**Planar surface gantry, ready to bolt in**

**Who needs it and why**
- Builders of assembly and handling machines need to move a tool anywhere over a horizontal rectangle.
- They want one finished unit with motors and wiring. The drive cabinet and any vertical axis are theirs.

**Performance**
- Working area: 1,200 × 800 mm
- Payload at the tool: 25 kg
- Speed: at least 2 m/s on the long axis and 1.7 m/s on the short one
- Full stroke, rest to rest, with payload: within 0.9 s long and 0.7 s short, continuously
- Repeatability: ±0.2 mm
- An axis that overruns its working stroke at top speed must stop under power before it hits anything
- Guide life: 4,000 km

**Fits into**
- A guarded machine frame with two parallel beams, 1,380 mm between centres, flat tops 200 mm wide, drilled and tapped M6 to our drawing
- Space: 2,200 × 2,200 mm in plan, 700 mm above the beams
- Mass: 170 kg at most, for the customers' hoists
- Tool: bolts to an upright face with M6 screws and two 9 mm centring sleeves 88 mm apart
- Tool supply: 24 V, 2 A, with room for two more customer lines

**Supply and surroundings**
- 400 V three-phase, 3.6 kW of motor power in all
- Dry indoor hall with light dust; electrical equipment to IP40

**Business**
- 200 a year, built to order
- Manufacturing cost: at most €9,000 without the cabinet
- Processes and suppliers are open

## Design

## What 1,200 × 800 mm at speed demands

The moving bridge will weigh about 50 kg, plus 25 kg of payload. With the motor's rotor, X stores about 190 J at 2 m/s, the limit set in its drive, like a mass of 2 × 190 / 2² = 95 kg. Y stores about 77 J at its limit of 1.7 m/s, like 53 kg. These are estimates.

- X in 0.9 s needs 6.67 m/s²: 95 × 6.67 + 140 N of drag = 770 N.
- Y in 0.7 s needs 7.4 m/s²: 53 × 7.4 + 70 N = 460 N.

## Main choices

| Question | Chosen | Rejected, and why |
|---|---|---|
| Feed | toothed belt | Ball screw: 2 m/s at 20 mm lead is 6,000 rpm; a 20 mm screw 1.7 m long whirls near 830 rpm |
| Driving both X sides | one motor and a cross shaft | Two motors: a second servo and gearbox against the €9,000 |
| Cross shaft | aluminium tube, 40 × 3 mm | Solid 20 mm steel: 2.5 times the twist and 2.7 kg instead of 1.0 kg |
| Beams | aluminium extrusion | Steel of the same section: three beams weigh 140 kg instead of 48 kg, and the gantry about 230 kg |
| Rail bed | as extruded | Milled bed: long machining on every beam; the feet can pull the X beams straight instead |

## One axis section, used three times

The same 120 mm wide axis serves both X sides and the bridge, so three axes share one extrusion die, one slide and one pair of end housings.

Belt and rail lie side by side, 24 mm either side of centre. One 42 mm wide rail with two carriages takes the tilting load and leaves room for the 30 mm belt. The return run passes through a chamber in the profile.

The pulley has 25 teeth of 5 mm pitch, so one turn is 125 mm.

## Length spent on stopping

Each end needs 100 mm of housing, an 8 mm buffer and a stopping reserve.

- X: 1,200 + 204 (slide) + 2 × (163 + 8 + 100) = 1,946 mm.
- Y: 800 + 204 + 2 × (120 + 8 + 100) = 1,460 mm.

Limit switches start the stop. With 2 ms to react, X needs 190 J / 1,740 N + 4 mm = 113 mm, and Y needs 77 J / 870 N + 3 mm = 92 mm. The small buffers take only what is left.

The motors could run at 2.36 and 1.91 m/s, but X would then store 265 J and need 157 mm, and Y 97 J and 115 mm. Only 6 and 5 mm of the reserves would remain. Limited to 2 and 1.7 m/s, the drives leave 50 and 28 mm, which end stops can use.

## The bridge lies on its side

This gives the upright tool face and puts the profile's 120 mm depth against gravity. The pulley shaft is then vertical, so the Y motor must point up or down. Downward, its 360 mm drive train would run into the X axis; upward, the top is 608 mm above the beams.

Brackets join the bridge's housings to the X slides. Each turns on a single dowel until it lies flat on its housing, because sawn profile ends are never quite square.

## Force, from motor to belt

| | X | Y |
|---|---|---|
| Motor, rated | 5.7 N·m, 3,400 rpm | 3.3 N·m, 4,600 rpm |
| Gearbox | 3:1 | 5:1 |
| Speed at rated rpm | 2.36 m/s | 1.91 m/s |
| Speed limit in the drive | 2 m/s | 1.7 m/s |
| Rated force (torque × ratio × 0.97 / 19.9 mm) | 830 N | 800 N |
| Force needed | 770 N | 460 N |

X may use 1,600 N, but only in a quick stop. The near belt then takes about 1,150 N; its 12 meshing teeth bear an estimated 1,300 N.

If the far belt ever took those 1,150 N, the tube would carry 23 N·m and wind up 0.008 rad, or 0.16 mm at the belt. Jaw couplings with squeezed polyurethane spiders avoid backlash. They are rated 160 N·m on the shaft and 60 N·m at the motors, where X gives 32 N·m at most.

## Pieces and processes at 200 a year

| Pieces | Material | Process | What it asks of the shape |
|---|---|---|---|
| Profiles, trays, brackets, belt and foot clamps | aluminium 6063-T6 | extruded, sawn | constant section; holes added in jigs |
| Housings, slides, flanges, plates | aluminium 6061-T6 | milled | cutter radii in the pockets |
| Coupling hubs | aluminium 7075-T6 | turned, jaws milled | features on one axis |
| Pulleys | stainless steel 303 | turned, hobbed | bore and journals in one chucking |
| Strap, chain arm, shelf, angles | stainless steel 304 | laser cut, bent | one thickness each |
| Belt covers | ABS | moulded | 1° draft; slides for the barbs |
| Bore and slide caps | TPE | moulded | squeezed fits |
| Rails, carriages, belts, bearings, gearboxes, motors, chains, switches | – | bought | – |

Extrusion suits the brackets and clamps because one die replaces repeated pocket milling. Housings are milled: their bearing seats, recesses and threads need machining anyway, and there are only 600 of each hand.

## Lines to a tool that moves two ways

Two energy chains with 100 mm bend radius carry the lines, the X chain to the bridge and the Y chain to the tool. Every line is tied to a comb at both ends of its chain. Three comb teeth stay free in the X chain and four in the Y chain.

## Assembly and getting back in

1. Build each axis: rail, carriages, housings, belt, slide. An M8 screw at each belt end sets the tension; two M6 screws then lock the clamp.
2. Clamp the near X axis down, then fit the shaft, the far axis and the X drive.
3. Lay the bridge on the slides, square it and tighten its brackets. Run it along to set the far axis parallel, then tighten the shaft clamps.
4. Add the Y drive, tool plate, trays, chains and cables.

For service, the slide's end caps pull off to reach the grease nipples and tension screws. With its two clamp shells removed, the connecting tube lifts out, so a spider can be changed without moving an axis.

## Check against the brief

| Target | Verdict |
|---|---|
| 1,200 × 800 mm | Met between switches; 1,526 × 1,040 mm between buffers |
| 25 kg | Met for the drives by calculation; open for the guides, see life |
| 2 and 1.7 m/s | Just met: the drives are limited to these speeds |
| 0.9 and 0.7 s | Met by calculation: Y's 460 N lies within its rated 800 N. X's 770 N lies within the 1,100 N allowed for its ramps, and its stroke averages √((770² + 140² + 493²) / 3) = 530 N, within the rated 830 N. X must be timed with its payload |
| ±0.2 mm | To be tested |
| Stop before contact | Met under power by calculation, with 50 mm spare on X and 28 mm on Y; to be tested |
| 4,000 km | Estimated above 5,000 km with the X rails 0.3 mm out of parallel, but not shown. Each carriage's load, with the tool's lever arm, has to be worked out: at 12.4 kN for 50 km it may average 12.4 / 80^(1/3) = 2.9 kN. Then to be tested |
| Frame at 1,380 mm | Met for the feet, 180 mm wide. Some earth leads are drawn hanging below the beam tops, where the beams lie; before release they must be rerouted over the beams, where the feet leave 16 mm under the axes for these 6 mm leads |
| 2,200 × 2,200 × 700 mm | Met: about 1,990 × 1,941 × 608 mm, with lead loops |
| 170 kg | About 138 kg: 2 × 33 + 26 for the axes, 2 × 10 for the drives, 26 for the rest; to be weighed |
| Tool face | Met: M6 threads, 9 mm sleeves 88 mm apart |
| Tool supply, two more lines | Met: 24 V, 2 A, and room for three |
| 400 V, 3.6 kW | Met: 2.0 + 1.6 kW |
| IP40, electrical | To be tested |
| €9,000 | Not costed; served by the single X motor, the shared axis and the unmilled beds |

Trade-offs and open points:

- **Emergency stop.** If it removed motor torque at once, only the holding brakes and drag would slow the axis, and the stopping reserve isn't calculated for that. So our wiring instructions have the customer's safety relay order both drives to brake, and cut their torque 0.3 s later. X is at rest after 95 kg × 2 m/s / 1,740 N = 0.11 s, Y after 0.10 s.
- **Power cut or drive fault.** These still leave only brakes and drag, and the small buffers can't absorb 190 J. Here a safe stop is missed, and this one can't stay so: by release, the end stops must take each axis' full energy. That is 190 J within 50 mm on X and 77 J within 28 mm on Y, or 3.8 and 2.8 kN on average. The kind of absorber has to be worked out, and so have its seats, because housing and slide face each other over only 16 mm of height. The model doesn't have these end stops yet.
- **Open belt run.** There is 3.5 mm beside the belt, so the mechanism itself is not IP40.
- **Pulley teeth.** They are hobbed with flanks slightly straighter than the standard form. Belt wear needs a test.
- **Covers.** Their barbs catch by only 0.5 mm a side. Their hold needs a test.

design.py (build123d, millimetres) builds the pieces and their assembly, and ends with product, the parts list, where each made piece names the folder of its shop programs. Its other words: bodies: what moves as one, the first standing still; joins: how the copies of a body hold; joints: a tree, each at 0 in the pose drawn; stops: copies that meet at the end of a range; loops: pins that close a linkage; couples: gears, screws, belts and cables; cables: drawn only; order: each copy with the way it comes from, and how far; show: about six seconds of the product at work; stands: false if it is held, hung or bolted down; mounted: what a wall, door or bench holds; hosted: borne by the machine named in part_of; part_of: the larger machine; carries: the load of its use; yearly: how many are made in a year; spec: the ratings, loads, sizes and flows of such a product; drives: what moves each axis; tools: tool points with their payload; unit: two parts of one bought reducer or screw. Part 1 of 4:

FILE: design.py
"""Planar surface gantry: two toothed belt X axes tied by a shaft, and a toothed belt Y bridge."""
import math

from build123d import *


# ---------------------------------------------------------------- Gantry
# In an axis' own frame x runs along it, the belt lies toward -y, and z rises from its underside.
BASE_Z = 29                 # underside of the X axes
X_LENGTH, Y_LENGTH = 1946, 1460
SPAN = 1380                 # between the centres of the X axes
BRIDGE_X = 978              # underside of the Y axis, which lies on its side
AXIS_W = 120
LEAD_IN = 0.5

PITCH = {2.5: 0.45, 4: 0.7, 5: 0.8, 6: 1, 8: 1.25}
TAP_DRILL = {4: 3.3, 5: 4.2, 6: 5, 8: 6.8}
CLEAR = {4: 4.5, 5: 5.5, 6: 6.6, 8: 9}
HEAD_SEAT = {4: 8, 5: 10, 6: 11, 8: 14}
DOWEL_D, DOWEL_L, DOWEL_DEPTH = 6, 14, 8
DOWEL_TIGHT, DOWEL_LOOSE = 5.98, 6.2            # where it is pressed in; opposite holes that a jig drills

# ---------------------------------------------------------------- Belt and pulleys
BELT_Y, BELT_W, BELT_BACK = -24, 30, 1.7
BELT_PITCH, BELT_TOOTH_R, BELT_TOOTH_H = 5, 1.49, 2.06      # HTD 5M belt
GROOVE_R, GROOVE_DEPTH, GROOVE_FLANK, GROOVE_TIP_R = 1.56, 2.16, 7, 0.48    # HTD 5M pulley groove
PULLEY_X, PULLEY_Z = 50, 52
PULLEY_TEETH, PULLEY_OD, PULLEY_FACE = 25, 38.7, 32
PULLEY_L, PULLEY_BORE, PULLEY_SHOULDER_D, PULLEY_SLEEVE_D = 107, 23, 31.9, 29.5
GUIDE_DISC = (32.3, 41, 1.5)                    # bore, rim, thickness
FEED = BELT_PITCH * PULLEY_TEETH                # mm a turn
BEARING_ID, BEARING_OD, BEARING_W = 30, 47, 9   # 61906-2RS C3
JOURNAL_D = BEARING_ID + 0.01                   # k6: the inner rings turn under the belt's pull, and are pressed on
SEAT_D = BEARING_OD + 0.02                      # G6: the outer rings stand still, and slide in by hand
END_FLOAT = 0.1                                 # at the housing's shoulder, so that the circlip can't preload the pair
BEARING_Y = (-51, -6)                           # faces toward -y
RING_GROOVE_D, RING_GROOVE_W, RING_T = 49.5, 1.85, 1.75     # DIN 472, 47 x 1.75
BELT_UNDER = PULLEY_Z + PULLEY_OD / 2
BELT_TOP = BELT_UNDER + BELT_BACK

# ---------------------------------------------------------------- Profile
# A stretched precision extrusion carries the rail. The feet pull each X profile straight on the frame, and the far one is set
# parallel by running the bridge along it; 0.3 mm of error still leaves the carriages over 5,000 km of life.
# The profiles are longer than the tables of mill and router: the rail's bed stays as extruded and is drilled in a jig
PROFILE_H, RAIL_BED_Z, PROFILE_WALL, PROFILE_R = 76, 74, 3.5, 1
CHANNEL_W, CHANNEL_FLOOR, RETURN_FLOOR = 37, 63, 29.5
T_SLOT = (8.2, 3, 14, 10.5)                     # slot 8: opening, lip, width, depth
SIDE_SLOT_Z, UNDER_SLOT_Y = 24, 20
SENSOR_SLOT, SENSOR_SLOT_Z = (5.2, 1.8, 6.4, 6.5), (70.5, 62)   # standard T-slot for 5 mm drop-in switches
END_SCREWS = [(-40, 10), (0, 10), (40, 10), (-40, 24), (40, 24)]
END_DOWELS = [(-20, 24), (20, 24)]
END_THREAD = 14

# ---------------------------------------------------------------- Guide: wide ball rail, size 27
RAIL_Y, RAIL_W, RAIL_H = 24, 42, 15
RAIL_PITCH, RAIL_ROWS, RAIL_SEAT, RAIL_BOSS = 60, 24, 5.3, 10
RAIL_END_GAP = 2                                # at each end, so that the housings seat on the profile and not on the rail
STRIP_W, STRIP_T = 34, 0.3
CARRIAGE_L, CARRIAGE_W, CARRIAGE_UNDER, CARRIAGE_TOP = 72.8, 62, 4, 27
CARRIAGE_X, CARRIAGE_HOLES, CARRIAGE_THREAD = 52, (32, 46), 6

# ---------------------------------------------------------------- End housing, cover and cap
HOUSING_L, HOUSING_H, CROWN_R = 100, 94, 120
RECESS_D, RECESS_DEPTH, CAP_SEAT_DEPTH, HOUSING_BORE = 59, 3, 6.5, 42
SIDE_HOLES, SIDE_THREAD = (64, 54), 11
END_SEAT_DEPTH, END_FACE_THREAD, END_RELIEF_D = 11, 11, 7       # the long holes are drilled from both ends, wider from the profile's
UNDER_HOLES, UNDER_THREAD = [(x, y) for x in (20, 60) for y in (-20, 20)], 12.5
BELT_POCKET_X, BELT_POCKET_W = 27, 35           # centre of its round end and its width
CATCH_X, CATCH_L, CATCH_Z, CATCH_H, CATCH_DEPTH, CATCH_CUTTER = 75, 16, 82.5, 3, 1, 20
BUFFER_AT, BUFFER_D, BUFFER_L, BUFFER_THREAD = (-52, 86), 12, 8, 8
COVER_W, COVER_T, COVER_TIP, COVER_NOSE, COVER_LIP_T, COVER_LIP_Z = 40, 2.5, 5, 32, 2, 78
LEG_T, LEG_PLAY, BARB, DRAFT = 1.5, 0.1, 0.6, 1
RIB_X, RIB_T, RIB_H, RIB_L = 58, 1.6, 4, 37.8                   # stop rib across the cover
NOTCH_W, NOTCH_DEPTH, NOTCH_L = 2, 4.5, 39                      # its notch in the housing
CAP_WALL, CAP_SKIRT, CAP_GRIP, CAP_RIB = 1.7, 6, 0.3, 0.2

# ---------------------------------------------------------------- Slide and belt clamp
FLAG_GAP, FLAG_SHIM = 0.7, (100, 18, 0.5)       # the switches are sure to see steel at 1.2; the shim is chosen to give this gap
SLIDE_L, SLIDE_Y, SLIDE_UNDER, SLIDE_TOP = 204, (FLAG_SHIM[2] - FLAG_GAP - AXIS_W / 2, 59), 78, 111.5
END_CAP_T, END_CAP_INSET, WIPER_GAP = 2, 0.2, 0.5               # a cap closes each end, within the slide's length
SLIDE_END = SLIDE_L / 2 - END_CAP_T
PEGS, PEG_D, PEG_L, PEG_GRIP = [(-48, 84), (-4, 106), (50, 106)], 3, 5, 0.3             # (y, z) of a cap's pegs
SLIDE_POCKET, POCKET_R, RAIL_GAP = (188, 63), 6.5, 1
POCKET_Y = RAIL_Y + (SLIDE_POCKET[1] - CARRIAGE_W) / 2          # its wall on the belt's side is the carriages' datum edge
SLIDE_HOLES = [(x, y) for x in (-64, -24, 24, 64) for y in (-24, 24)]
SLIDE_DOWELS = [(x, y) for x in (-44, 44) for y in (-24, 24)]
SLIDE_THREAD, CARRIAGE_SEAT = 12.5, 6.2
NIPPLE_AT = (RAIL_Y, RAIL_BED_Z + CARRIAGE_TOP - 6)             # the carriage's M6 x 0.75 port, on its centre line
NIPPLE_D, NIPPLE_PITCH, NIPPLE_L, NIPPLE_THREAD, NIPPLE_WAY = 6, 0.75, 10, 5, 14
CLAMP_X, CLAMP_L, CLAMP_POCKET_X, TENSION_Z, TENSION_THREAD = 76, 36, 48, 85, 20
CLAMP_W, CLAMP_BOSS_W, CLAMP_WINDOW_W, CLAMP_PLAY = 35, 28, 31.2, 0.3
CLAMP_Z = (64, 66, 75.3, 77.4, 100.9)           # underside, window floor and roof, shoulder, top
CLAMP_SCREW_Y, CLAMP_SCREW_WAY, PRESSURE_T, GROOVES, HOOK_PLAY = 9, 9, 1.5, 9, 1
PLATE_L = GROOVES * BELT_PITCH                  # the toothed plate ends midway between two of the belt's teeth
LOCK_X, LOCK_Z, LOCK_TRAVEL, LOCK_SEAT = 12, 95, 3.5, 7         # two M6 in slots bolt each clamp to the slide once the belt is tight
FLAG_L, FLAG_Z, FLAG_T, FLAG_CORNER, FLAG_HOLES = 170, (58, 109), 1.5, 12, (80, 100)
X_TRAVEL = (X_LENGTH - SLIDE_L) / 2 - HOUSING_L - BUFFER_L      # to each side, up to the buffers
Y_TRAVEL = (Y_LENGTH - SLIDE_L) / 2 - HOUSING_L - BUFFER_L
# The limit switches end the working strokes. What is left to the buffers holds the way to stop from top speed with 25 kg and the rotor:
# X 190 J against 1600 N and 140 N of drag, 113 mm; Y 77 J against 800 N and 70 N, 92 mm; both with 2 ms to react.
# The other 50 and 28 mm are kept for end stops.
STROKE, SWITCH_L = {"X": 1200, "Y": 800}, 32
RESERVE = {"X": X_TRAVEL - STROKE["X"] / 2, "Y": Y_TRAVEL - STROKE["Y"] / 2}
SWITCH_X = {axis: BUFFER_L + reserve + (SLIDE_L - FLAG_L) / 2 for axis, reserve in RESERVE.items()}     # from the profile's end
LEAD_EXIT = 25                                  # open slot beside the drive's housing

# ---------------------------------------------------------------- Couplings; z runs outward from the pulley's end
MANDREL_L, MANDREL_SLIT, MANDREL_SLIT_L, HUB_NECK_D, HUB_HEAD_Z = 26, 1, 20, 30, 8
MANDREL_D = PULLEY_BORE - 0.03                  # slides in; its screw, at 15 N m, draws the cone in and spreads it
CONE_D, CONE_L, CONE_ANGLE, CONE_PROUD = 18, 14, 10, 2
JAWS, JAW_LEAD_IN, HUB_SLIT = 4, 0.8, 2
# For standard spiders: size 24 is 55 x 14 with a 27 hole and 2 of gap a side, size 28 is 65 x 15 with a 30 hole and 2.5 of gap
MOTOR_COUPLING = dict(d=55, inner=36, leg=8, face=15, spider=14, hole=27, gap=2, hub=14.5, bore=20, screw=6, screw_r=19, grip=8, notch=12,
                      collar=(32, 11), steps=[(HUB_NECK_D, 9.5), (55, 15)])     # its collar stops on the gearbox shaft's shoulder
SHAFT_HUB_D, SHAFT_HUB_L, GUARD_SEAT_Z = 80, 36, 44
SHAFT_COUPLING = dict(d=65, inner=44, leg=10, face=46, spider=15, hole=30, gap=2.5, steps=[(HUB_NECK_D, 9), (SHAFT_HUB_D, GUARD_SEAT_Z), (65, 46)])
for coupling in (MOTOR_COUPLING, SHAFT_COUPLING):
    coupling["jaw"] = coupling["spider"] + coupling["gap"]
    coupling["mate"] = coupling["face"] + coupling["jaw"] + coupling["gap"]     # the clamp hub's face
GUARD_D, GUARD_L, GUARD_GAP = 78, 23, 1         # ring round the shaft coupling's jaws, and its gap to the clamp hub
GUARD_BORE = SHAFT_COUPLING["d"] - 0.08         # pressed on the expanding hub
SHAFT_CLAMP_JAWS = {**SHAFT_COUPLING, "d": SHAFT_COUPLING["d"] - 1}             # they run clear inside the ring
SHAFT_CLAMP_NOSE = GUARD_SEAT_Z + GUARD_L + GUARD_GAP - SHAFT_COUPLING["mate"]
SHELL_L, SHELL_GAP, SHELL_SCREW_R, SHELL_SEAT, SHELL_THREAD = 22, 1.5, 27, 15, 17       # the half shell that two M6 draw down on the tube
SHELL_STEP = SHAFT_HUB_L - SHELL_L - SHELL_GAP  # from the clamp hub's face to the shoulder that the tube and shell lie behind
KEY_W, KEY_TO = 6, 12.8                         # DIN 6885 key on a 20 mm shaft
TUBE_D, TUBE_WALL, TUBE_SETBACK = 40, 3, SHELL_STEP + 0.5
TUBE_L = SPAN - PULLEY_L - 2 * (SHAFT_COUPLING["mate"] + TUBE_SETBACK)

# ---------------------------------------------------------------- Drives
BELL_W, BELL_H, BELL_L, BELL_CORNER = 98, 94, 44, 3
BELL_BORE, BELL_THROAT, BELL_FLOOR, SPIGOT_L, SPIGOT_PLAY, BELL_SEAT = 58, 48, 2, 2, 0.03, 8
FLANGE_W, FLANGE_H, FLANGE_T, FLANGE_CORNER, FLANGE_BORE = 100, 96, 12, 4, 40
FLANGE_SEAT, FLANGE_THREAD, FLANGE_NOTCH = 4, 14, 34            # its corners are sunk for the screws, from this far off the axis
BELL_ACCESS = (MOTOR_COUPLING["screw_r"], -BELL_H / 2, MOTOR_COUPLING["mate"] + MOTOR_COUPLING["hub"] / 2 - (AXIS_W - PULLEY_L) / 2)     # to the clamp screw
BELL_ACCESS_L = 33
GEAR_D, GEAR_L, GEAR_PILOT, GEAR_PILOT_L, GEAR_PCD, GEAR_SEAT = 80, 66, 60, 3, 70, 6.5  # planetary gearbox, size 80
GEAR_SHAFT_D, GEAR_SHAFT_L, GEAR_RING_D, GEAR_THREAD, ADAPTER_L = 20, 40, 66, 10, 46
ADAPTER_PILOT, ADAPTER_FLOOR, ADAPTER_PCD, ADAPTER_THREAD, MOTOR_THREAD = 52, 4, 62, 6.5, 18
GEAR_CLAMP_AT = (16, 5, 96)                     # seat of the screw that clamps the motor's shaft
X_RATIO, Y_RATIO = 3, 5
MOTOR_W, MOTOR_PILOT, MOTOR_PCD, MOTOR_SHAFT_D, MOTOR_SHAFT_L, MOTOR_FLANGE_T = 100, 95, 115, 19, 40, 10    # 100 mm servo flange
X_MOTOR_L, Y_MOTOR_L, MOTOR_CAP_L, MOTOR_CAP_SCREWS = 243, 192, 25, 64
POWER_AT = (14, 70, 26)                         # across, out from the axis, ahead of the cap
ENCODER_AT = {X_MOTOR_L: (-18, 84, 25), Y_MOTOR_L: (-18, 84, 40)}
ELBOW_L, POWER_D, ENCODER_D, PLUG_L, PLUG_KNEE = 48, 22, 12, 26, 10

# ---------------------------------------------------------------- Feet, bridge brackets, tool plate
FEET, FOOT_X = 4, 161
FOOT_L, FOOT_W, FOOT_T, FOOT_HOLES, FOOT_SEAT = 122, 180, 16, (106, 160), 9
FOOT_CLAMP_L, FOOT_CLAMP_W, FOOT_CLAMP_H, FOOT_CLAMP_HOLES, FOOT_CLAMP_SEAT, TONGUE = 90, 20, 30, 60, 6.5, (2.8, 7)
FOOT_CLAMP_HEEL, FOOT_CLAMP_RELIEF = 3, 0.8
BRACKET_L, BRACKET_W, BRACKET_H, BRACKET_R = 88, 76, 134, 2
BRACKET_WALLS = (12, 14, 15, 12)                # rear, front, floor, roof
BRACKET_CLEAR = 7                               # coarse holes for M6: they take up the lean of the Y profile's sawn ends
BRACKET_TOP_HOLES, BRACKET_THREAD = [(-82, -27), (-82, 27), (-9, -27), (-9, 27)], 11
EARTH_Z, CLIP_Z = 60, 114                       # tapped holes in its rear wall
TOOL_W, TOOL_T, TOOL_SEAT = 116, 14, 8
TOOL_SCREWS = [(x, y) for x, y in SLIDE_HOLES if abs(x) == 64]
TOOL_DOWELS = [(x, y) for x, y in SLIDE_DOWELS if y < 0]
TOOL_SLOT_L, TOOL_SLOT_W = 8, DOWEL_D + 0.04    # for the second ISO 2338 dowel, along the line of the two; its width is held to +-0.02
TOOL_HOLES = [(s * x, y) for s in (-1, 1) for x, y in ((67, -40), (59, -2), (67, 42), (58, 51), (39, 51), (20, 15), (20, 35))]
TOOL_SLEEVES, SLEEVE_D, SLEEVE_DEPTH = [(-44, 38), (44, 38)], 9, 2.1       # for 9 mm centring sleeves
STRAP_HOLES = [(x, y) for x in (-40, 40) for y in (-44, -11)]

# ---------------------------------------------------------------- Energy chains and trays
LINK_P, LINK_H, LINK_SIDE, LINK_BAR, CHAIN_R, CHAIN_END_L, CHAIN_END_BLOCK = 22, 35, 8, 3, 100, 30, 12
LINK_BEND = math.degrees(LINK_P / CHAIN_R)
LINK_PLAY = 0.02                                # at the faces that stop two links when straight, and at LINK_BEND
LINK_GAP, LINK_TAB, LINK_SEAM, LINK_CATCH = 2.5, 10, 0.6, (2.5, 6.5)    # outer crossbar: gap at each edge, middle tab, seams, catch holes
LINK_KNUCKLE, LINK_PIN, CHAIN_END_HOLE, CHAIN_END_SEAT, CHAIN_LIFT = 7, 6, 17, 7, 0.3
CHAIN_FOOT = 4                                  # under a moving end, so that the last link can dip at the stroke's end
COMB_X, COMB_Z, COMB_PITCH, COMB_TOOTH, COMB_HEAD = 18, 11.5, 10, (5, 2), (8, 2)    # teeth for cable ties in each end link
TIE_X, TIE_W, TIE_T = 23, 2.5, 0.9
POWER_CABLE, SIGNAL_CABLE, EARTH_CABLE, SENSOR_CABLE = 10, 6, 6, 3
X_LINES = dict(power=(-30, POWER_CABLE), encoder=(0, SIGNAL_CABLE), tool=(10, SIGNAL_CABLE), earth=(20, EARTH_CABLE),
               switch0=(30, SENSOR_CABLE), switch1=(40, SENSOR_CABLE))      # across the X chain, diameter; the other teeth are free for the user's lines
Y_LINE, TOOL_PLUG_D = -20, ENCODER_D + 2        # the tool's lead, across the Y chain
TRAY_H, TRAY_FLOOR, TRAY_WALL, TRAY_SKIN = 35, 12, 2.5, 2
TRAY_SLOT = (5.4, 2, 8.4, 10)                   # for M5 square nuts
X_TRAY = dict(w=130, slot=25, length=1622, start=220, centre=-173, z=0)
Y_TRAY = dict(w=100, slot=18, length=1163, start=140, centre=932, z=232)
X_CHAIN = dict(w=116, low=50, top=17, start=250, ties=(list(X_LINES.values()),) * 2)    # width, links in the lower and upper run, first pivot, ties at each end
Y_CHAIN = dict(w=86, low=36, top=15, start=256, ties=([(Y_LINE, SIGNAL_CABLE)], [(Y_LINE, TOOL_PLUG_D)]))
BEND_LINKS = int(180 / LINK_BEND)
LOOP_H = LINK_P * sum(math.sin(math.radians(LINK_BEND * i)) for i in range(1, BEND_LINKS + 1))
HANGER_X, HANGER_L, HANGER_T, HANGER_LEDGE, HANGER_HEEL, HANGER_GRIP = (310, 790, 1690), 52, 10, 46, 10, 16
HANGER_HOLES, HANGER_THREAD, TRAY_CLAMP_W = (30, -90), 11, 34
ANGLE_Y, ANGLE_W, ANGLE_LEGS = (250, 730, 1210), 60, (48, 75)

# ---------------------------------------------------------------- Sheet pieces: legs are (straight, bend, inner radius)
ARM_T, SHEET_T, THIN_T, SHEET_CORNER = 4, 3, 2, 2
ARM_BEND_R = 5
BRIDGE_Z = SLIDE_TOP + AXIS_W / 2               # centre of the Y axis
TOOL_X = BRIDGE_X + SLIDE_TOP + TOOL_T          # tool face
X_UPPER_Z = X_TRAY["z"] + TRAY_FLOOR + CHAIN_LIFT + LOOP_H - CHAIN_FOOT     # where the moving ends stand
Y_UPPER_Z = Y_TRAY["z"] + TRAY_FLOOR + CHAIN_LIFT + LOOP_H - CHAIN_FOOT
STRAP_W, STRAP_FOOT, STRAP_REACH, STRAP_SLOPE, STRAP_ARC_R, STRAP_NOTCH = 102, 2, 232, 18, 300, (108, 24)
ARM_W, ARM_SLOPE, ARM_ARC_R, ARM_REACH, ARM_NOTCH = 92, 50, 80, 235, (38, 45)
SHELF_L, SHELF_LEGS = 104, [(18, 90, THIN_T), (12, -90, THIN_T), (38, 0, 0)]
RELIEF_L, RELIEF_X, RELIEF_H, RELIEF_SLOTS = 62, 162, 49, (4, 12, 16)
SENSOR_PLUG_L = 18
LUG_L, LUG_T, LUG_BARREL, TRAY_LUG_X = 16, 0.8, 5.5, 250
CLIP_D, CLIP_T, CLIP_W, CLIP_REACH = 20, 1.5, 15, 20
DISTRIBUTOR = (96, 30, 18)
DISTRIBUTOR_HOLES, DISTRIBUTOR_PORTS = 86, (-12, 1, 14, 27)

UP, DOWN = (0, 0, 1), (0, 0, -1)
BELOW = (Align.CENTER, Align.CENTER, Align.MAX)
ABOVE = (Align.CENTER, Align.CENTER, Align.MIN)


def sin(degrees):
    return math.sin(math.radians(degrees))


def cos(degrees):
    return math.cos(math.radians(degrees))


def tan(degrees):
    return math.tan(math.radians(degrees))


def corners(w, h):
    return [(a * w / 2, b * h / 2) for a, b in ((-1, -1), (1, -1), (1, 1), (-1, 1))]


def seat(point, way):
    """The place of a screw or hole whose mouth is at point and which runs along way."""
    return Location(Plane(point, z_dir=-Vector(way)))


# ---------------------------------------------------------------- Features, added to the part that is being built
def holes(mouths, way, *steps):
    """Stepped holes; each step is (diameter, depth)."""
    with Locations(*[seat(p, way) for p in mouths]):
        for d, depth in steps:
            Cylinder(d / 2, depth, align=BELOW, mode=Mode.SUBTRACT)


def tapped(mouths, way, m, depth):
    holes(mouths, way, (m, depth), (TAP_DRILL[m], depth + 3 * PITCH[m]))


def dowel_holes(mouths, way):
    holes(mouths, way, (DOWEL_D, DOWEL_DEPTH), (DOWEL_D - 0.2, DOWEL_DEPTH + 1))


def block(x0, x1, y0, y1, z0, z1, mode=Mode.ADD):
    with Locations(((x0 + x1) / 2, (y0 + y1) / 2, (z0 + z1) / 2)):
        Box(abs(x1 - x0), abs(y1 - y0), abs(z1 - z0), mode=mode)


def disc(d, z0, z1, mode=Mode.ADD, at=(0, 0)):
    with Locations((*at, z0)):
        Cylinder(d / 2, z1 - z0, align=ABOVE, mode=mode)


def outline(points, plane=Plane.XY, voids=()):
    """A sketch from corner points; a third number is the corner's radius."""
    def face(pts):
        with BuildSketch() as one:
            with BuildLine():
                Polyline(*[p[:2] for p in pts], close=True)
            make_face()
            for r in {p[2] for p in pts if len(p) > 2}:
                spots = [Vector(p[:2]) for p in pts if p[2:] == (r,)]
                fillet([v for v in one.vertices() if any((Vector(v) - s).length < 1e-6 for s in spots)], r)
        return one.sketch

    rim, rooms = face(points), [face(v) for v in voids]
    with BuildSketch(plane) as sketch:
        add(rim)
        for room in rooms:
            add(room, mode=Mode.SUBTRACT)
    return sketch.sketch


def turned(points, mode=Mode.ADD):
    """A body of revolution about z from (diameter, z) points."""
    revolve(outline([(d / 2, z) for d, z in points], Plane.XZ), Axis.Z, mode=mode)


def window(a0, a1, b0, b1, r):
    return [(a0, b0, r), (a1, b0, r), (a1, b1, r), (a0, b1, r)]


def chamfered(w, h, c):
    return [p for a, b in ((1, 1), (-1, -1)) for p in (
        (a * (w / 2 - c), -b * h / 2), (a * w / 2, -b * (h / 2 - c)), (a * w / 2, b * (h / 2 - c)), (a * (w / 2 - c), b * h / 2))]


def t_slot(mouth, along, size):
    """The corners of a T-slot in a section's rim that runs counter-clockwise along `along`."""
    opening, lip, width, depth = size
    half = [(opening / 2, 0), (opening / 2, lip), (width / 2, lip), (width / 2, depth)]
    steps = [(-s, d) for s, d in half] + half[::-1]
    return [(mouth[0] + s * along[0] - d * along[1], mouth[1] + s * along[1] + d * along[0]) for s, d in steps]


def strip(legs, t, plane, heading=0):
    """The section of a bent strip. It starts at the origin; its metal lies to the left of its first face."""
    sides, at = ([], []), Vector(0, 0)
    for straight, bend, r in legs:
        way, left = Vector(cos(heading), sin(heading)), Vector(-sin(heading), cos(heading))
        end = at + way * straight
        centre = end + left * (r + t if bend > 0 else -r)
        for side, lift in zip(sides, (left * 0, left * t)):
            side.append((at + lift, end + lift))
            if bend:
                side.append(tuple(centre + (end + lift - centre).rotate(Axis.Z, bend * k / 2) for k in range(3)))
        at, heading = sides[0][-1][-1], heading + bend
    with BuildSketch(plane) as sketch:
        with BuildLine():
            for points in sides[0] + sides[1]:
                Line(*points) if len(points) == 2 else ThreePointArc(*points)
            Line(sides[0][0][0], sides[1][0][0])
            Line(sides[0][-1][-1], sides[1][-1][-1])
        make_face()
    return sketch.sketch


# ================================================================ Belt axis
def profile_section():
    """Rim and chambers of the axis extrusion, as (y, z)."""
    edge, wall, r = AXIS_W / 2, PROFILE_WALL, PROFILE_R
    belt0, belt1, datum = BELT_Y - CHANNEL_W / 2, BELT_Y + CHANNEL_W / 2, RAIL_Y - RAIL_W / 2
    rim = [(-edge, 0, r), *t_slot((-UNDER_SLOT_Y, 0), (1, 0), T_SLOT), *t_slot((UNDER_SLOT_Y, 0), (1, 0), T_SLOT), (edge, 0, r),
           *t_slot((edge, SIDE_SLOT_Z), (0, 1), T_SLOT), (edge, RAIL_BED_Z, r), (datum, RAIL_BED_Z), (datum, PROFILE_H),
           (belt1, PROFILE_H), (belt1, CHANNEL_FLOOR, r), (belt0, CHANNEL_FLOOR, r), (belt0, PROFILE_H), (-edge, PROFILE_H, r),
           *[p for z in SENSOR_SLOT_Z for p in t_slot((-edge, z), (0, -1), SENSOR_SLOT)], *t_slot((-edge, SIDE_SLOT_Z), (0, -1), T_SLOT)]
    # Chambers
    roof, boss, slot_top = RAIL_BED_Z - 5, RAIL_BED_Z - RAIL_BOSS, SIDE_SLOT_Z + T_SLOT[2] / 2 + wall
    bosses = [p for y in (RAIL_Y + RAIL_ROWS / 2, RAIL_Y - RAIL_ROWS / 2)
              for p in ((y + 5, roof, r), (y + 5, boss, r), (y - 5, boss, r), (y - 5, roof, r))]
    rooms = [window(belt0, belt1, RETURN_FLOOR, CHANNEL_FLOOR - wall, r),
             [(belt1 + wall, RETURN_FLOOR, r), (46, RETURN_FLOOR, r), (46, slot_top, r), (edge - wall, slot_top, r),
              (edge - wall, roof, r), *bosses, (belt1 + wall, roof, r)],
             window(-edge + wall, belt0 - wall, slot_top, 55.5, r), window(-14, 14, 16, 26, 2)]
    for a, b, z0, z1 in ((26, 34, 14, 26), (46, edge - wall, wall, 13.5)):
        rooms += [window(a, b, z0, z1, 2), window(-b, -a, z0, z1, 2)]
    return rim, rooms


def rail_holes(length):
    """(x, y) of the rail's screws, a pair at each pitch."""
    count = int((length - 40) // RAIL_PITCH) + 1
    return [((length - (count - 1) * RAIL_PITCH) / 2 + k * RAIL_PITCH, RAIL_Y + side * RAIL_ROWS / 2) for k in range(count) for side in (-1, 1)]


def make_profile(length):
    rim, rooms = profile_section()
    with BuildPart() as profile:
        extrude(outline(rim, Plane.YZ, rooms), length, dir=(1, 0, 0))
        holes([(x, y, RAIL_BED_Z) for x, y in rail_holes(length)], DOWN, (4, RAIL_BOSS))
        for x, way in ((0, (1, 0, 0)), (length, (-1, 0, 0))):
            tapped([(x, y, z) for y, z in END_SCREWS], way, 6, END_THREAD)
            holes([(x, y, z) for y, z in END_DOWELS], way, (DOWEL_TIGHT, DOWEL_DEPTH + 1))
    return profile.part


def make_x_profile():
    return make_profile(X_LENGTH - 2 * HOUSING_L)


def make_y_profile():
    return make_profile(Y_LENGTH - 2 * HOUSING_L)


def crown(lift=0, end=HOUSING_L):
    """Side view of all that lies under the housing's arched top, raised by lift."""
    r, centre_z = CROWN_R + lift, HOUSING_H - CROWN_R
    outer = (0, centre_z + math.sqrt(r ** 2 - PULLEY_X ** 2))
    with BuildSketch(Plane.XZ) as sketch:
        with BuildLine():
            Polyline(outer, (0, 0), (end, 0), (end, HOUSING_H + lift), (PULLEY_X, HOUSING_H + lift))
            RadiusArc(outer, (PULLEY_X, HOUSING_H + lift), r)
        make_face()
    return sketch.sketch


def side_holes(y):
    return [(PULLEY_X + a, y, PULLEY_Z + b) for a, b in corners(*SIDE_HOLES)]


def make_left_housing():
    edge, c = AXIS_W / 2, LEAD_IN
    shoulder = BEARING_Y[1] + BEARING_W + END_FLOAT
    bore = [(0, -edge), (RECESS_D, -edge), (RECESS_D, RECESS_DEPTH - edge), (SEAT_D + 2 * c, RECESS_DEPTH - edge),
            (SEAT_D, RECESS_DEPTH - edge + c), (SEAT_D, BEARING_Y[0] - RING_GROOVE_W), (RING_GROOVE_D, BEARING_Y[0] - RING_GROOVE_W),
            (RING_GROOVE_D, BEARING_Y[0]), (SEAT_D, BEARING_Y[0]), (SEAT_D, shoulder), (HOUSING_BORE, shoulder),
            (HOUSING_BORE, edge - CAP_SEAT_DEPTH), (SEAT_D, edge - CAP_SEAT_DEPTH), (SEAT_D, edge - RECESS_DEPTH - c),
            (SEAT_D + 2 * c, edge - RECESS_DEPTH), (RECESS_D, edge - RECESS_DEPTH), (RECESS_D, edge), (0, edge)]
    with BuildPart() as housing:
        extrude(crown(), edge, both=True)
        # Belt pocket, the grooves that the cover snaps into and the notch for its rib
        with BuildSketch(Plane.XY.offset(RETURN_FLOOR)):
            with Locations((BELT_POCKET_X + HOUSING_L / 2, BELT_Y)):
                SlotCenterToCenter(HOUSING_L, BELT_POCKET_W)
        extrude(amount=HOUSING_H, mode=Mode.SUBTRACT)
        with BuildSketch(Plane.XY.offset(CATCH_Z)):
            with Locations((CATCH_X, BELT_Y)):
                RectangleRounded(CATCH_L + CATCH_CUTTER, BELT_POCKET_W + 2 * CATCH_DEPTH, CATCH_CUTTER / 2)
        extrude(amount=CATCH_H, mode=Mode.SUBTRACT)
        with BuildSketch(Plane.XY.offset(HOUSING_H)):
            with Locations((RIB_X, BELT_Y)):
                SlotOverall(NOTCH_L, NOTCH_W, rotation=90)
        extrude(amount=-NOTCH_DEPTH, mode=Mode.SUBTRACT)
        # Bearing seats, ring groove and the recesses for cap or coupling housing
        revolve(outline([(d / 2, y) for d, y in bore], Plane((PULLEY_X, 0, PULLEY_Z))), Axis((PULLEY_X, 0, PULLEY_Z), (0, 1, 0)), mode=Mode.SUBTRACT)
        for side in (-1, 1):
            tapped(side_holes(side * edge), (0, -side, 0), 6, SIDE_THREAD)
        holes([(0, y, z) for y, z in END_SCREWS], (1, 0, 0), (HEAD_SEAT[6], END_SEAT_DEPTH), (CLEAR[6], HOUSING_L))
        holes([(HOUSING_L, y, z) for y, z in END_SCREWS], (-1, 0, 0), (END_RELIEF_D, HOUSING_L / 2))
        tapped([(0, y, z) for y, z in END_DOWELS], (1, 0, 0), 6, END_FACE_THREAD)
        holes([(HOUSING_L, y, z) for y, z in END_DOWELS], (-1, 0, 0), (DOWEL_LOOSE, DOWEL_DEPTH))
        tapped([(HOUSING_L, *BUFFER_AT)], (-1, 0, 0), 4, BUFFER_THREAD)
        tapped([(x, y, 0) for x, y in UNDER_HOLES], UP, 6, UNDER_THREAD)
    return housing.part


def make_right_housing():
    left = make_left_housing()
    with BuildPart() as housing:
        add(mirror(left, Plane.YZ, mode=Mode.PRIVATE))
    return housing.part


def cover_leg(side):
    """Section of one snap leg, as (y, z) about the belt's centre. The barb's 45 degree back bears on the groove's edge, and lets go when pulled."""
    face, top, root = BELT_POCKET_W / 2 - LEG_PLAY, HOUSING_H + 1, CATCH_Z + CATCH_H + LEG_PLAY
    tip = CATCH_Z + 0.2
    return [(side * y, z) for y, z in ((face, top), (face, root), (face + BARB, root - BARB), (face + BARB, root - BARB - 0.5), (face - 0.2, tip),
                                       (face - LEG_T + (top - tip) * tan(DRAFT), tip), (face - LEG_T, top))]


def make_cover():
    end, nose, lean = HOUSING_L + COVER_LIP_T, COVER_TIP + COVER_NOSE, (HOUSING_H - COVER_LIP_Z) * tan(DRAFT)
    with BuildPart() as cover:
        extrude(crown(COVER_T, end), COVER_W, both=True)
        extrude(crown(0, end), COVER_W, both=True, mode=Mode.SUBTRACT)
        with BuildSketch():
            with BuildLine():
                Polyline((nose, -COVER_W / 2), (end, -COVER_W / 2), (end, COVER_W / 2), (nose, COVER_W / 2))
                EllipticalCenterArc((nose, 0), COVER_NOSE, COVER_W / 2, start_angle=90, arc_size=180)
            make_face()
        extrude(amount=2 * HOUSING_H, mode=Mode.INTERSECT)
        # Lip over the belt's way in
        for z, less in ((HOUSING_H, 0), (COVER_LIP_Z, 2 * lean)):
            with BuildSketch(Plane.XY.offset(z)):
                with Locations((HOUSING_L + COVER_LIP_T / 2, 0)):
                    Rectangle(COVER_LIP_T - less, COVER_W - less)
        loft(ruled=True)
        # Rib that stops it along the axis
        for z, less in ((HOUSING_H, 0), (HOUSING_H - RIB_H, 2 * RIB_H * tan(DRAFT))):
            with BuildSketch(Plane.XY.offset(z)):
                with Locations((RIB_X, 0)):
                    Rectangle(RIB_T - less, RIB_L - less)
        loft(ruled=True)
        for side in (-1, 1):
            extrude(outline(cover_leg(side), Plane.YZ.offset(CATCH_X)), CATCH_L / 2, both=True)
    return cover.part


def make_bore_cap():
    """Its skirt and the barbed rib round it are squeezed in the housing's bore."""
    rim, skirt = RECESS_D - 0.3, BEARING_OD + CAP_GRIP
    with BuildPart() as cap:
        turned([(0, 0), (rim, 0), (rim, -RECESS_DEPTH), (skirt, -RECESS_DEPTH), (skirt, 1.2 - CAP_SKIRT), (skirt + 2 * CAP_RIB, 1 - CAP_SKIRT), (skirt - 1, -CAP_SKIRT),
                (skirt - 2 * CAP_WALL, -CAP_SKIRT), (skirt - 2 * CAP_WALL - 0.1, -RECESS_DEPTH), (0, -RECESS_DEPTH)])
    return cap.part


def pulley_outside():
    """Journals, shoulders and sleeve as (diameter, z); z is the axis' y."""
    end, c = PULLEY_L / 2, LEAD_IN
    outer, inner = BEARING_Y[0] + BEARING_W, BEARING_Y[1]
    return [(JOURNAL_D - 2 * c, -end), (JOURNAL_D, c - end), (JOURNAL_D, outer), (PULLEY_SHOULDER_D, outer), (PULLEY_SHOULDER_D, inner),
            (JOURNAL_D, inner), (JOURNAL_D, inner + BEARING_W), (PULLEY_SLEEVE_D, inner + BEARING_W + 1),
            (PULLEY_SLEEVE_D, end - c), (PULLEY_SLEEVE_D - 2 * c, end)]


def pulley_rim():
    """The 5M teeth as lines (two points) and arcs (three): round root, flank, tip radius, land. The first groove lies about +x."""
    r, pitch = PULLEY_OD / 2, 360 / PULLEY_TEETH
    centre = Vector(r - GROOVE_DEPTH + GROOVE_R, 0)
    along, across = Vector(cos(GROOVE_FLANK), sin(GROOVE_FLANK)), Vector(-sin(GROOVE_FLANK), cos(GROOVE_FLANK))
    flank = math.sqrt((r - GROOVE_TIP_R) ** 2 - (centre.dot(across) + GROOVE_R + GROOVE_TIP_R) ** 2) - centre.dot(along)
    foot = centre + across * GROOVE_R
    head = foot + along * flank
    tip = head + across * GROOVE_TIP_R
    half = [(foot, head), (head, tip + (tip.normalized() - across).normalized() * GROOVE_TIP_R, tip.normalized() * r)]
    flip = lambda p: Vector(p.X, -p.Y)
    land = (half[1][2], Vector(r, 0).rotate(Axis.Z, pitch / 2), flip(half[1][2]).rotate(Axis.Z, pitch))
    tooth = [*[[flip(p) for p in edge[::-1]] for edge in half[::-1]], (flip(foot), Vector(r - GROOVE_DEPTH, 0), foot), *half, land]
    return [[p.rotate(Axis.Z, k * pitch) for p in edge] for k in range(PULLEY_TEETH) for edge in tooth]


def make_pulley():
    """A hollow stainless shaft with its teeth cut on it; either end takes an expanding hub."""
    end, c = PULLEY_L / 2, LEAD_IN
    with BuildPart() as pulley:
        with BuildSketch(Plane.XY.offset(BELT_Y)):
            with BuildLine():
                for points in pulley_rim():
                    Line(*points) if len(points) == 2 else ThreePointArc(*points)
            make_face()
        extrude(amount=PULLEY_FACE / 2, both=True)
        turned([(0, -end), *pulley_outside(), (0, end)])
        turned([(0, end), (PULLEY_BORE + 2 * c, end), (PULLEY_BORE, end - c), (PULLEY_BORE, c - end), (PULLEY_BORE + 2 * c, -end), (0, -end)], Mode.SUBTRACT)
    return pulley.part


def make_guide_disc():
    """Lies loose between the pulley's teeth and a bearing's inner ring, and keeps the belt off the housing."""
    bore, rim, t = GUIDE_DISC
    with BuildPart() as guide:
        disc(rim, 0, t)
        disc(bore, 0, t, Mode.SUBTRACT)
    return guide.part


def carriage_holes(x):
    return [(x + a, RAIL_Y + b) for a, b in corners(*CARRIAGE_HOLES)]


def flag_holes():
    return [(side * FLAG_HOLES[0] / 2, SLIDE_Y[0], FLAG_HOLES[1]) for side in (-1, 1)]


def lock_slots():
    """The x of each slot's middle in the slide's edge."""
    return [side * (CLAMP_X + k * LOCK_X) for side in (-1, 1) for k in (-1, 1)]


def make_slide():
    end, roof = SLIDE_END, RAIL_BED_Z + CARRIAGE_TOP
    with BuildPart() as slide:
        block(-end, end, *SLIDE_Y, SLIDE_UNDER, SLIDE_TOP)
        # Room for the carriages, their nipples, the belt clamps and the rail
        with BuildSketch(Plane.XY.offset(roof)):
            with Locations((0, POCKET_Y)):
                RectangleRounded(*SLIDE_POCKET, POCKET_R)
            with Locations((0, RAIL_Y)):
                Rectangle(SLIDE_L, NIPPLE_WAY)
            with Locations((-end, BELT_Y + CLAMP_PLAY / 2), (end, BELT_Y + CLAMP_PLAY / 2)):
                RectangleRounded(2 * (end - CLAMP_POCKET_X), CLAMP_BOSS_W + CLAMP_PLAY, POCKET_R)
        extrude(amount=SLIDE_UNDER - roof, mode=Mode.SUBTRACT)
        block(-end, end, RAIL_Y - RAIL_W / 2 - RAIL_GAP, RAIL_Y + RAIL_W / 2 + RAIL_GAP, SLIDE_UNDER, RAIL_BED_Z + RAIL_H + RAIL_GAP, Mode.SUBTRACT)
        # Sunk slots for the clamps' lock screws
        for width, depth in ((HEAD_SEAT[6], LOCK_SEAT), (CLEAR[6], BELT_Y - SLIDE_Y[0])):
            with BuildSketch(Plane.XZ.offset(-SLIDE_Y[0])):
                with Locations(*[(x, LOCK_Z) for x in lock_slots()]):
                    SlotCenterToCenter(2 * LOCK_TRAVEL, width)
            extrude(amount=-depth, mode=Mode.SUBTRACT)
        for side in (-1, 1):
            holes([(x, y, SLIDE_TOP) for x, y in carriage_holes(side * CARRIAGE_X)], DOWN, (HEAD_SEAT[6], CARRIAGE_SEAT), (CLEAR[6], SLIDE_TOP - roof))
            tapped([(side * CLAMP_POCKET_X, BELT_Y, TENSION_Z)], (-side, 0, 0), 8, TENSION_THREAD)
            holes([(side * end, *p) for p in PEGS], (-side, 0, 0), (PEG_D, PEG_L + 1))
        tapped([(x, y, SLIDE_TOP) for x, y in SLIDE_HOLES], DOWN, 6, SLIDE_THREAD)
        holes([(x, y, SLIDE_TOP) for x, y in SLIDE_DOWELS], DOWN, (DOWEL_TIGHT, DOWEL_DEPTH), (DOWEL_D - 0.2, SLIDE_THREAD))
        tapped(flag_holes(), (0, 1, 0), 4, 8)
    return slide.part


def make_slide_cap(hand):
    """Shuts one end of a slide and sweeps chips off the rail; it is pulled off to grease the carriage or tension the belt.
    Its outer face lies on z = 0. hand: 1 at the right housing's end, -1 at the left one's."""
    y0, y1, under, top = SLIDE_Y[0] + END_CAP_INSET, SLIDE_Y[1] - END_CAP_INSET, SLIDE_UNDER, SLIDE_TOP - END_CAP_INSET
    rail0, rail1, over = RAIL_Y - RAIL_W / 2 - WIPER_GAP, RAIL_Y + RAIL_W / 2 + WIPER_GAP, RAIL_BED_Z + RAIL_H + WIPER_GAP
    corners_yz = [(y0, under), (rail0, under), (rail0, over), (rail1, over), (rail1, under), (y1, under), (y1, top), (y0, top)]
    with BuildPart() as cap:
        extrude(outline([(hand * y, z, 1) for y, z in corners_yz]), END_CAP_T, dir=DOWN)
        # Pegs, squeezed in the slide's holes
        with Locations(*[(hand * y, z, -END_CAP_T) for y, z in PEGS]):
            Cylinder((PEG_D + PEG_GRIP) / 2, PEG_L, align=BELOW)
        chamfer(cap.edges().group_by(Axis.Z)[0], LEAD_IN)
    return cap.part


def make_left_slide_cap():
    return make_slide_cap(-1)


def make_right_slide_cap():
    return make_slide_cap(1)


def belt_clamp_section():
    under, floor, roof, shoulder, top = CLAMP_Z
    half = [(CLAMP_W / 2, under, 0.5), (CLAMP_W / 2, shoulder, 0.5), (CLAMP_BOSS_W / 2, shoulder), (CLAMP_BOSS_W / 2, top, 0.5)]
    return half + [(-p[0], *p[1:]) for p in half[::-1]], [[(y, (floor + roof) / 2 + z) for y, z in corners(CLAMP_WINDOW_W, roof - floor)]]


def make_belt_clamp():
    rim, rooms = belt_clamp_section()
    with BuildPart() as clamp:
        extrude(outline(rim, Plane.YZ, rooms), CLAMP_L / 2, both=True)
        holes([(CLAMP_L / 2, 0, TENSION_Z)], (-1, 0, 0), (CLEAR[8], CLAMP_L))
        holes([(0, side * CLAMP_SCREW_Y, CLAMP_Z[4]) for side in (-1, 1)], DOWN, (CLEAR[4], CLAMP_SCREW_WAY), (4, CLAMP_Z[4] - CLAMP_Z[2]))
        holes([(side * LOCK_X, -CLAMP_BOSS_W / 2, LOCK_Z) for side in (-1, 1)], (0, 1, 0), (6, CLAMP_BOSS_W))
    return clamp.part


PLATE_GROOVES = [BELT_PITCH * (k - GROOVES // 2) for k in range(GROOVES)]


def make_toothed_plate():
    """Has the belt's round 5M grooves from end to end; a hook at each end drops over the floor of the clamp's window.
    The belt holds the inner hook against the clamp; the play for the clamp's sawn length lies at the outer one."""
    with BuildPart() as plate:
        block(-PLATE_L / 2, PLATE_L / 2, -BELT_W / 2, BELT_W / 2, CLAMP_Z[0], BELT_UNDER)
        block(-CLAMP_L / 2, CLAMP_L / 2 + HOOK_PLAY, -BELT_W / 2, BELT_W / 2, *CLAMP_Z[:2], Mode.SUBTRACT)
        with BuildSketch(Plane.XZ):
            with Locations(*[(x, BELT_UNDER) for x in PLATE_GROOVES]):
                SlotOverall(2 * GROOVE_DEPTH, 2 * GROOVE_R, rotation=90)
        extrude(amount=BELT_W / 2, both=True, mode=Mode.SUBTRACT)
    return plate.part


def make_pressure_plate():
    with BuildPart() as plate:
        with BuildSketch():
            RectangleRounded(CLAMP_L, BELT_W, 1)
        extrude(amount=PRESSURE_T)
    return plate.part


def flag_outline():
    end, high, c = FLAG_L / 2, FLAG_Z[1] - FLAG_Z[0], FLAG_CORNER
    return [(-end, 0, 1), (end, 0, 1), (end, high - c), (end - c, high), (c - end, high), (-end, high - c)]


def make_flag():
    with BuildPart() as flag:
        extrude(outline(flag_outline()), FLAG_T, dir=UP)
        holes([(x, z - FLAG_Z[0], 0) for x, _, z in flag_holes()], UP, (CLEAR[4], FLAG_T))
    return flag.part


def make_flag_shim():
    with BuildPart() as shim:
        with BuildSketch():
            RectangleRounded(*FLAG_SHIM[:2], 1)
        extrude(amount=FLAG_SHIM[2])
        holes([(x, 0, 0) for x, _, _ in flag_holes()], UP, (CLEAR[4], FLAG_SHIM[2]))
    return shim.part


# ================================================================ Couplings and drive mounts
def jaw_outline(size, k):
    """The wedge that holds jaw k; its flanks lie half a spider leg inside the lines at 22.5 degrees to its middle."""
    half, middle = 90 / JAWS, 360 / JAWS * k
    apex, reach = size["leg"] / 2 / sin(half), size["d"]
    points = [(apex, 0), (apex + reach * cos(half), -reach * sin(half)), (apex + reach * cos(half), reach * sin(half))]
    return [(x * cos(middle) - y * sin(middle), x * sin(middle) + y * cos(middle)) for x, y in points]


def jaws(size, z, turn=0):
    wedges = [outline(jaw_outline(size, k + turn)) for k in range(JAWS)]
    with BuildSketch(Plane.XY.offset(z)) as sketch:
        add(wedges)
        Circle(size["d"] / 2, mode=Mode.INTERSECT)
        Circle(size["inner"] / 2, mode=Mode.SUBTRACT)
    return sketch.sketch


def jaw_tips(part):
    """The straight edges along the jaws' tips."""
    return part.edges().group_by(Axis.Z)[-1].filter_by(GeomType.LINE)


def cone_d(z):
    return CONE_D - 2 * tan(CONE_ANGLE) * (z + MANDREL_L + CONE_PROUD)


def expanding_hub_outside(size):
    points, z0 = [(MANDREL_D - 2 * LEAD_IN, -MANDREL_L), (MANDREL_D, LEAD_IN - MANDREL_L), (MANDREL_D, 0)], 0
    for d, z1 in size["steps"]:
        points, z0 = points + [(d, z0), (d, z1)], z1
    return points


def make_expanding_hub(size):
    face, cone_end = size["face"], CONE_L - MANDREL_L
    with BuildPart() as hub:
        turned(expanding_hub_outside(size) + [(HEAD_SEAT[8], face), (HEAD_SEAT[8], HUB_HEAD_Z), (CLEAR[8], HUB_HEAD_Z), (CLEAR[8], cone_end),
                                              (cone_d(cone_end), cone_end), (cone_d(-MANDREL_L), -MANDREL_L)])
        extrude(jaws(size, face), size["jaw"], dir=UP)
        chamfer(jaw_tips(hub), JAW_LEAD_IN)
        with Locations((0, 0, -MANDREL_L)):
            Box(2 * MANDREL_D, MANDREL_SLIT, MANDREL_SLIT_L, align=ABOVE, mode=Mode.SUBTRACT)
            Box(MANDREL_SLIT, 2 * MANDREL_D, MANDREL_SLIT_L, align=ABOVE, mode=Mode.SUBTRACT)
    return hub.part


def make_motor_expanding_hub():
    return make_expanding_hub(MOTOR_COUPLING)


def make_shaft_expanding_hub():
    return make_expanding_hub(SHAFT_COUPLING)


def make_cone():
    z0 = -MANDREL_L - CONE_PROUD
    with BuildPart() as cone:
        turned([(8, z0), (CONE_D, z0), (cone_d(z0 + CONE_L), z0 + CONE_L), (8, z0 + CONE_L)])
    return cone.part


def motor_clamp_outside():
    """From its back end to the jaws' root, as (diameter, z)."""
    c, outer, back, (d, length) = LEAD_IN, MOTOR_COUPLING["d"], -MOTOR_COUPLING["hub"], MOTOR_COUPLING["collar"]
    return [(d - 2 * c, back - length), (d, back - length + c), (d, back), (outer - 2 * c, back), (outer, back + c), (outer, 0)]


def make_motor_clamp_hub():
    """Its jaws stand on z = 0 and its body lies below; the slit opens toward +x."""
    size, outside = MOTOR_COUPLING, motor_clamp_outside()
    m, r, c = size["screw"], size["d"] / 2, LEAD_IN
    x, z, back = size["screw_r"], -size["hub"] / 2, outside[0][1]
    with BuildPart() as hub:
        turned([(size["bore"], 0), (size["bore"], back + c), (size["bore"] + 2 * c, back), *outside])
        extrude(jaws(size, 0, 0.5), size["jaw"], dir=UP)
        chamfer(jaw_tips(hub), JAW_LEAD_IN)
        block(0, r, -HUB_SLIT / 2, HUB_SLIT / 2, back, 0, Mode.SUBTRACT)
        holes([(x, r, z)], (0, -1, 0), (size["notch"], r - size["grip"]), (CLEAR[m], r), (m, 2 * r))
        block(x, r, size["grip"], r, z - size["notch"] / 2, z + size["notch"] / 2, Mode.SUBTRACT)
        block(-KEY_TO, 0, -KEY_W / 2, KEY_W / 2, back, 0, Mode.SUBTRACT)
    return hub.part

def shaft_clamp_outside():
    """From its back end to the jaws' root, as (diameter, z)."""
    nose = SHAFT_CLAMP_JAWS["d"]
    return [(SHAFT_HUB_D, -SHAFT_HUB_L), (SHAFT_HUB_D, -SHAFT_CLAMP_NOSE), (nose, -SHAFT_CLAMP_NOSE), (nose, 0)]


def shaft_clamp_bore():
    """The tube's seat, its shoulder and the hole on to the jaws, as (diameter, z)."""
    return [(TUBE_D, -SHAFT_HUB_L), (TUBE_D, -SHELL_STEP), (SHAFT_COUPLING["hole"], -SHELL_STEP), (SHAFT_COUPLING["hole"], 0)]


def shell_screws(x):
    return [(x, side * SHELL_SCREW_R, SHELL_L / 2 - SHAFT_HUB_L) for side in (-1, 1)]


def make_shaft_clamp_hub():
    """Its jaws stand on z = 0 and its body lies below; the half toward +x is cut away for the shell."""
    r = SHAFT_HUB_D / 2
    with BuildPart() as hub:
        turned(shaft_clamp_bore()[::-1] + shaft_clamp_outside())
        extrude(jaws(SHAFT_CLAMP_JAWS, 0, 0.5), SHAFT_COUPLING["jaw"], dir=UP)
        chamfer(jaw_tips(hub), JAW_LEAD_IN)
        block(-HUB_SLIT / 2, r, -r, r, -SHAFT_HUB_L, -SHELL_STEP, Mode.SUBTRACT)
        tapped(shell_screws(-HUB_SLIT / 2), (-1, 0, 0), 6, SHELL_THREAD)
    return hub.part


def make_clamp_shell():
    """Completes the clamp hub's ring. It stands off the hub by the slit, so that its screws squeeze the tube."""
    r = SHAFT_HUB_D / 2
    with BuildPart() as shell:
        with BuildSketch(Plane.XY.offset(-SHAFT_HUB_L)):
            Circle(r)
            Circle(TUBE_D / 2, mode=Mode.SUBTRACT)
            split(bisect_by=Plane.YZ.offset(HUB_SLIT / 2))
        extrude(amount=SHELL_L)
        holes(shell_screws(r), (-1, 0, 0), (HEAD_SEAT[6], r - SHELL_SEAT), (CLEAR[6], r))
    return shell.part


def guard_bore():
    """As (diameter, z), with a lead-in at each end."""
    c, z0, z1 = LEAD_IN, GUARD_SEAT_Z, GUARD_SEAT_Z + GUARD_L
    return [(GUARD_BORE + 2 * c, z0), (GUARD_BORE, z0 + c), (GUARD_BORE, z1 - c), (GUARD_BORE + 2 * c, z1)]


def make_guard_ring():
    """Closes the shaft coupling round its jaws and spider: no finger or cloth is caught, and no leg flies out."""
    with BuildPart() as ring:
        turned([*guard_bore(), (GUARD_D, GUARD_SEAT_Z + GUARD_L), (GUARD_D, GUARD_SEAT_Z)])
    return ring.part


def make_connecting_tube():
    with BuildPart() as tube:
        disc(TUBE_D, 0, TUBE_L)
        disc(TUBE_D - 2 * TUBE_WALL, 0, TUBE_L, Mode.SUBTRACT)
    return tube.part


def spigot(d):
    return [(0, 0), (d - SPIGOT_PLAY, 0), (d - SPIGOT_PLAY, LEAD_IN - SPIGOT_L), (d - SPIGOT_PLAY - 2 * LEAD_IN, -SPIGOT_L), (0, -SPIGOT_L)]


def make_coupling_housing():
    with BuildPart() as bell:
        extrude(outline(chamfered(BELL_W, BELL_H, BELL_CORNER)), BELL_L, dir=UP)
        turned(spigot(RECESS_D))
        turned([(0, -SPIGOT_L), (BELL_THROAT, -SPIGOT_L), (BELL_THROAT, BELL_FLOOR), (BELL_BORE, BELL_FLOOR), (BELL_BORE, BELL_L - LEAD_IN),
                (BELL_BORE + 2 * LEAD_IN, BELL_L), (0, BELL_L)], Mode.SUBTRACT)
        holes([(*p, BELL_L) for p in corners(*SIDE_HOLES)], DOWN, (HEAD_SEAT[6], BELL_SEAT), (CLEAR[6], BELL_L))
        tapped([(*p, BELL_L) for p in gear_holes(MOTOR_PCD)], DOWN, 6, FLANGE_THREAD)
        holes([BELL_ACCESS], (0, 1, 0), (HEAD_SEAT[6], BELL_ACCESS_L))
    return bell.part


def gear_holes(pcd):
    return corners(pcd * cos(45), pcd * cos(45))


def make_gearbox_flange():
    floor = FLANGE_T - GEAR_PILOT_L - 0.5
    with BuildPart() as flange:
        extrude(outline(chamfered(FLANGE_W, FLANGE_H, FLANGE_CORNER)), FLANGE_T, dir=UP)
        turned(spigot(BELL_BORE))
        turned([(0, -SPIGOT_L), (FLANGE_BORE, -SPIGOT_L), (FLANGE_BORE, floor), (GEAR_PILOT, floor), (GEAR_PILOT, FLANGE_T - LEAD_IN),
                (GEAR_PILOT + 2 * LEAD_IN, FLANGE_T), (0, FLANGE_T)], Mode.SUBTRACT)
        holes([(*p, 0) for p in gear_holes(GEAR_PCD)], UP, (HEAD_SEAT[6], GEAR_SEAT), (CLEAR[6], FLANGE_T))
        with BuildSketch(Plane.XY.offset(FLANGE_T)):
            with Locations(*corners(FLANGE_W, FLANGE_W)):
                RectangleRounded(FLANGE_W - 2 * FLANGE_NOTCH, FLANGE_W - 2 * FLANGE_NOTCH, POCKET_R)
        extrude(amount=-FLANGE_SEAT, mode=Mode.SUBTRACT)
        holes([(*p, FLANGE_T) for p in gear_holes(MOTOR_PCD)], DOWN, (CLEAR[6], FLANGE_T))
    return flange.part


# ================================================================ Feet, bridge brackets and tool plate
FOOT_CLAMP_Y = (AXIS_W + FOOT_CLAMP_W) / 2


def make_foot_plate():
    with BuildPart() as plate:
        with BuildSketch():
            RectangleRounded(FOOT_L, FOOT_W, 1)
        extrude(amount=-FOOT_T)
        holes([(*p, 0) for p in corners(*FOOT_HOLES)], DOWN, (HEAD_SEAT[6], FOOT_SEAT), (CLEAR[6], FOOT_T))
        holes([(*p, 0) for p in corners(FOOT_CLAMP_HOLES, 2 * FOOT_CLAMP_Y)], DOWN, (6, FOOT_T))
    return plate.part


def foot_clamp_section():
    """It bridges from its heel on the foot plate to its tongue, so that its screws pull the profile down by the side slot's lower lip."""
    inner, outer, lip = AXIS_W / 2, AXIS_W / 2 + FOOT_CLAMP_W, SIDE_SLOT_Z - T_SLOT[0] / 2
    heel = outer - FOOT_CLAMP_HEEL
    return [(inner, FOOT_CLAMP_RELIEF), (heel, FOOT_CLAMP_RELIEF), (heel, 0), (outer, 0), (outer, FOOT_CLAMP_H, 3), (inner, FOOT_CLAMP_H, 1), (inner, lip + TONGUE[1]),
            (inner - TONGUE[0], lip + TONGUE[1], 1), (inner - TONGUE[0], lip, 0.5), (inner, lip)]


def make_foot_clamp():
    with BuildPart() as clamp:
        extrude(outline(foot_clamp_section(), Plane.YZ), FOOT_CLAMP_L / 2, both=True)
        holes([(side * FOOT_CLAMP_HOLES / 2, FOOT_CLAMP_Y, FOOT_CLAMP_H) for side in (-1, 1)], DOWN, (HEAD_SEAT[6], FOOT_CLAMP_SEAT), (CLEAR[6], FOOT_CLAMP_H))
    return clamp.part


BRACKET_OFFSET = X_LENGTH / 2 - BRIDGE_X
BRACKET_SCREWS = [(x + BRACKET_OFFSET, y) for x, y in SLIDE_HOLES if x < 0]
BRACKET_DOWELS = [(x + BRACKET_OFFSET, y) for x, y in SLIDE_DOWELS if x < 0 and y < 0]     # one only, as its pivot
BRACKET_FACE_SCREWS = [(x - (Y_LENGTH - SPAN) / 2, AXIS_W / 2 + y) for x, y in UNDER_HOLES]


def bracket_section(stock=0):
    rear, front, floor, roof = BRACKET_WALLS
    return ([(-BRACKET_L, -stock), (stock, -stock), (stock, BRACKET_H), (-BRACKET_L, BRACKET_H)],
            [window(rear - BRACKET_L, -front, floor, BRACKET_H - roof, BRACKET_R)])


def make_bridge_bracket():
    """Stands on an X slide; its front face, at x = 0, carries the Y axis' end housing.
    It turns on its dowel until it lies flat on that housing, and is screwed down once the bridge is square."""
    rear, front, floor, roof = BRACKET_WALLS
    rim, rooms = bracket_section()
    with BuildPart() as bracket:
        extrude(outline(rim, Plane.XZ, rooms), BRACKET_W / 2, both=True)
        holes([(*p, 0) for p in BRACKET_SCREWS], UP, (BRACKET_CLEAR, floor))
        dowel_holes([(*p, 0) for p in BRACKET_DOWELS], UP)
        holes([(0, *p) for p in BRACKET_FACE_SCREWS], (-1, 0, 0), (BRACKET_CLEAR, front))
        # Ways in for the screws and their key
        holes([(*p, BRACKET_H) for p in BRACKET_SCREWS], DOWN, (HEAD_SEAT[6], roof))
        holes([(-BRACKET_L, *p) for p in BRACKET_FACE_SCREWS], (1, 0, 0), (HEAD_SEAT[6], rear))
        tapped([(*p, BRACKET_H) for p in BRACKET_TOP_HOLES], DOWN, 5, BRACKET_THREAD)
        holes([(-BRACKET_L, 0, z) for z in (EARTH_Z, CLIP_Z)], (1, 0, 0), (6, rear))
    return bracket.part
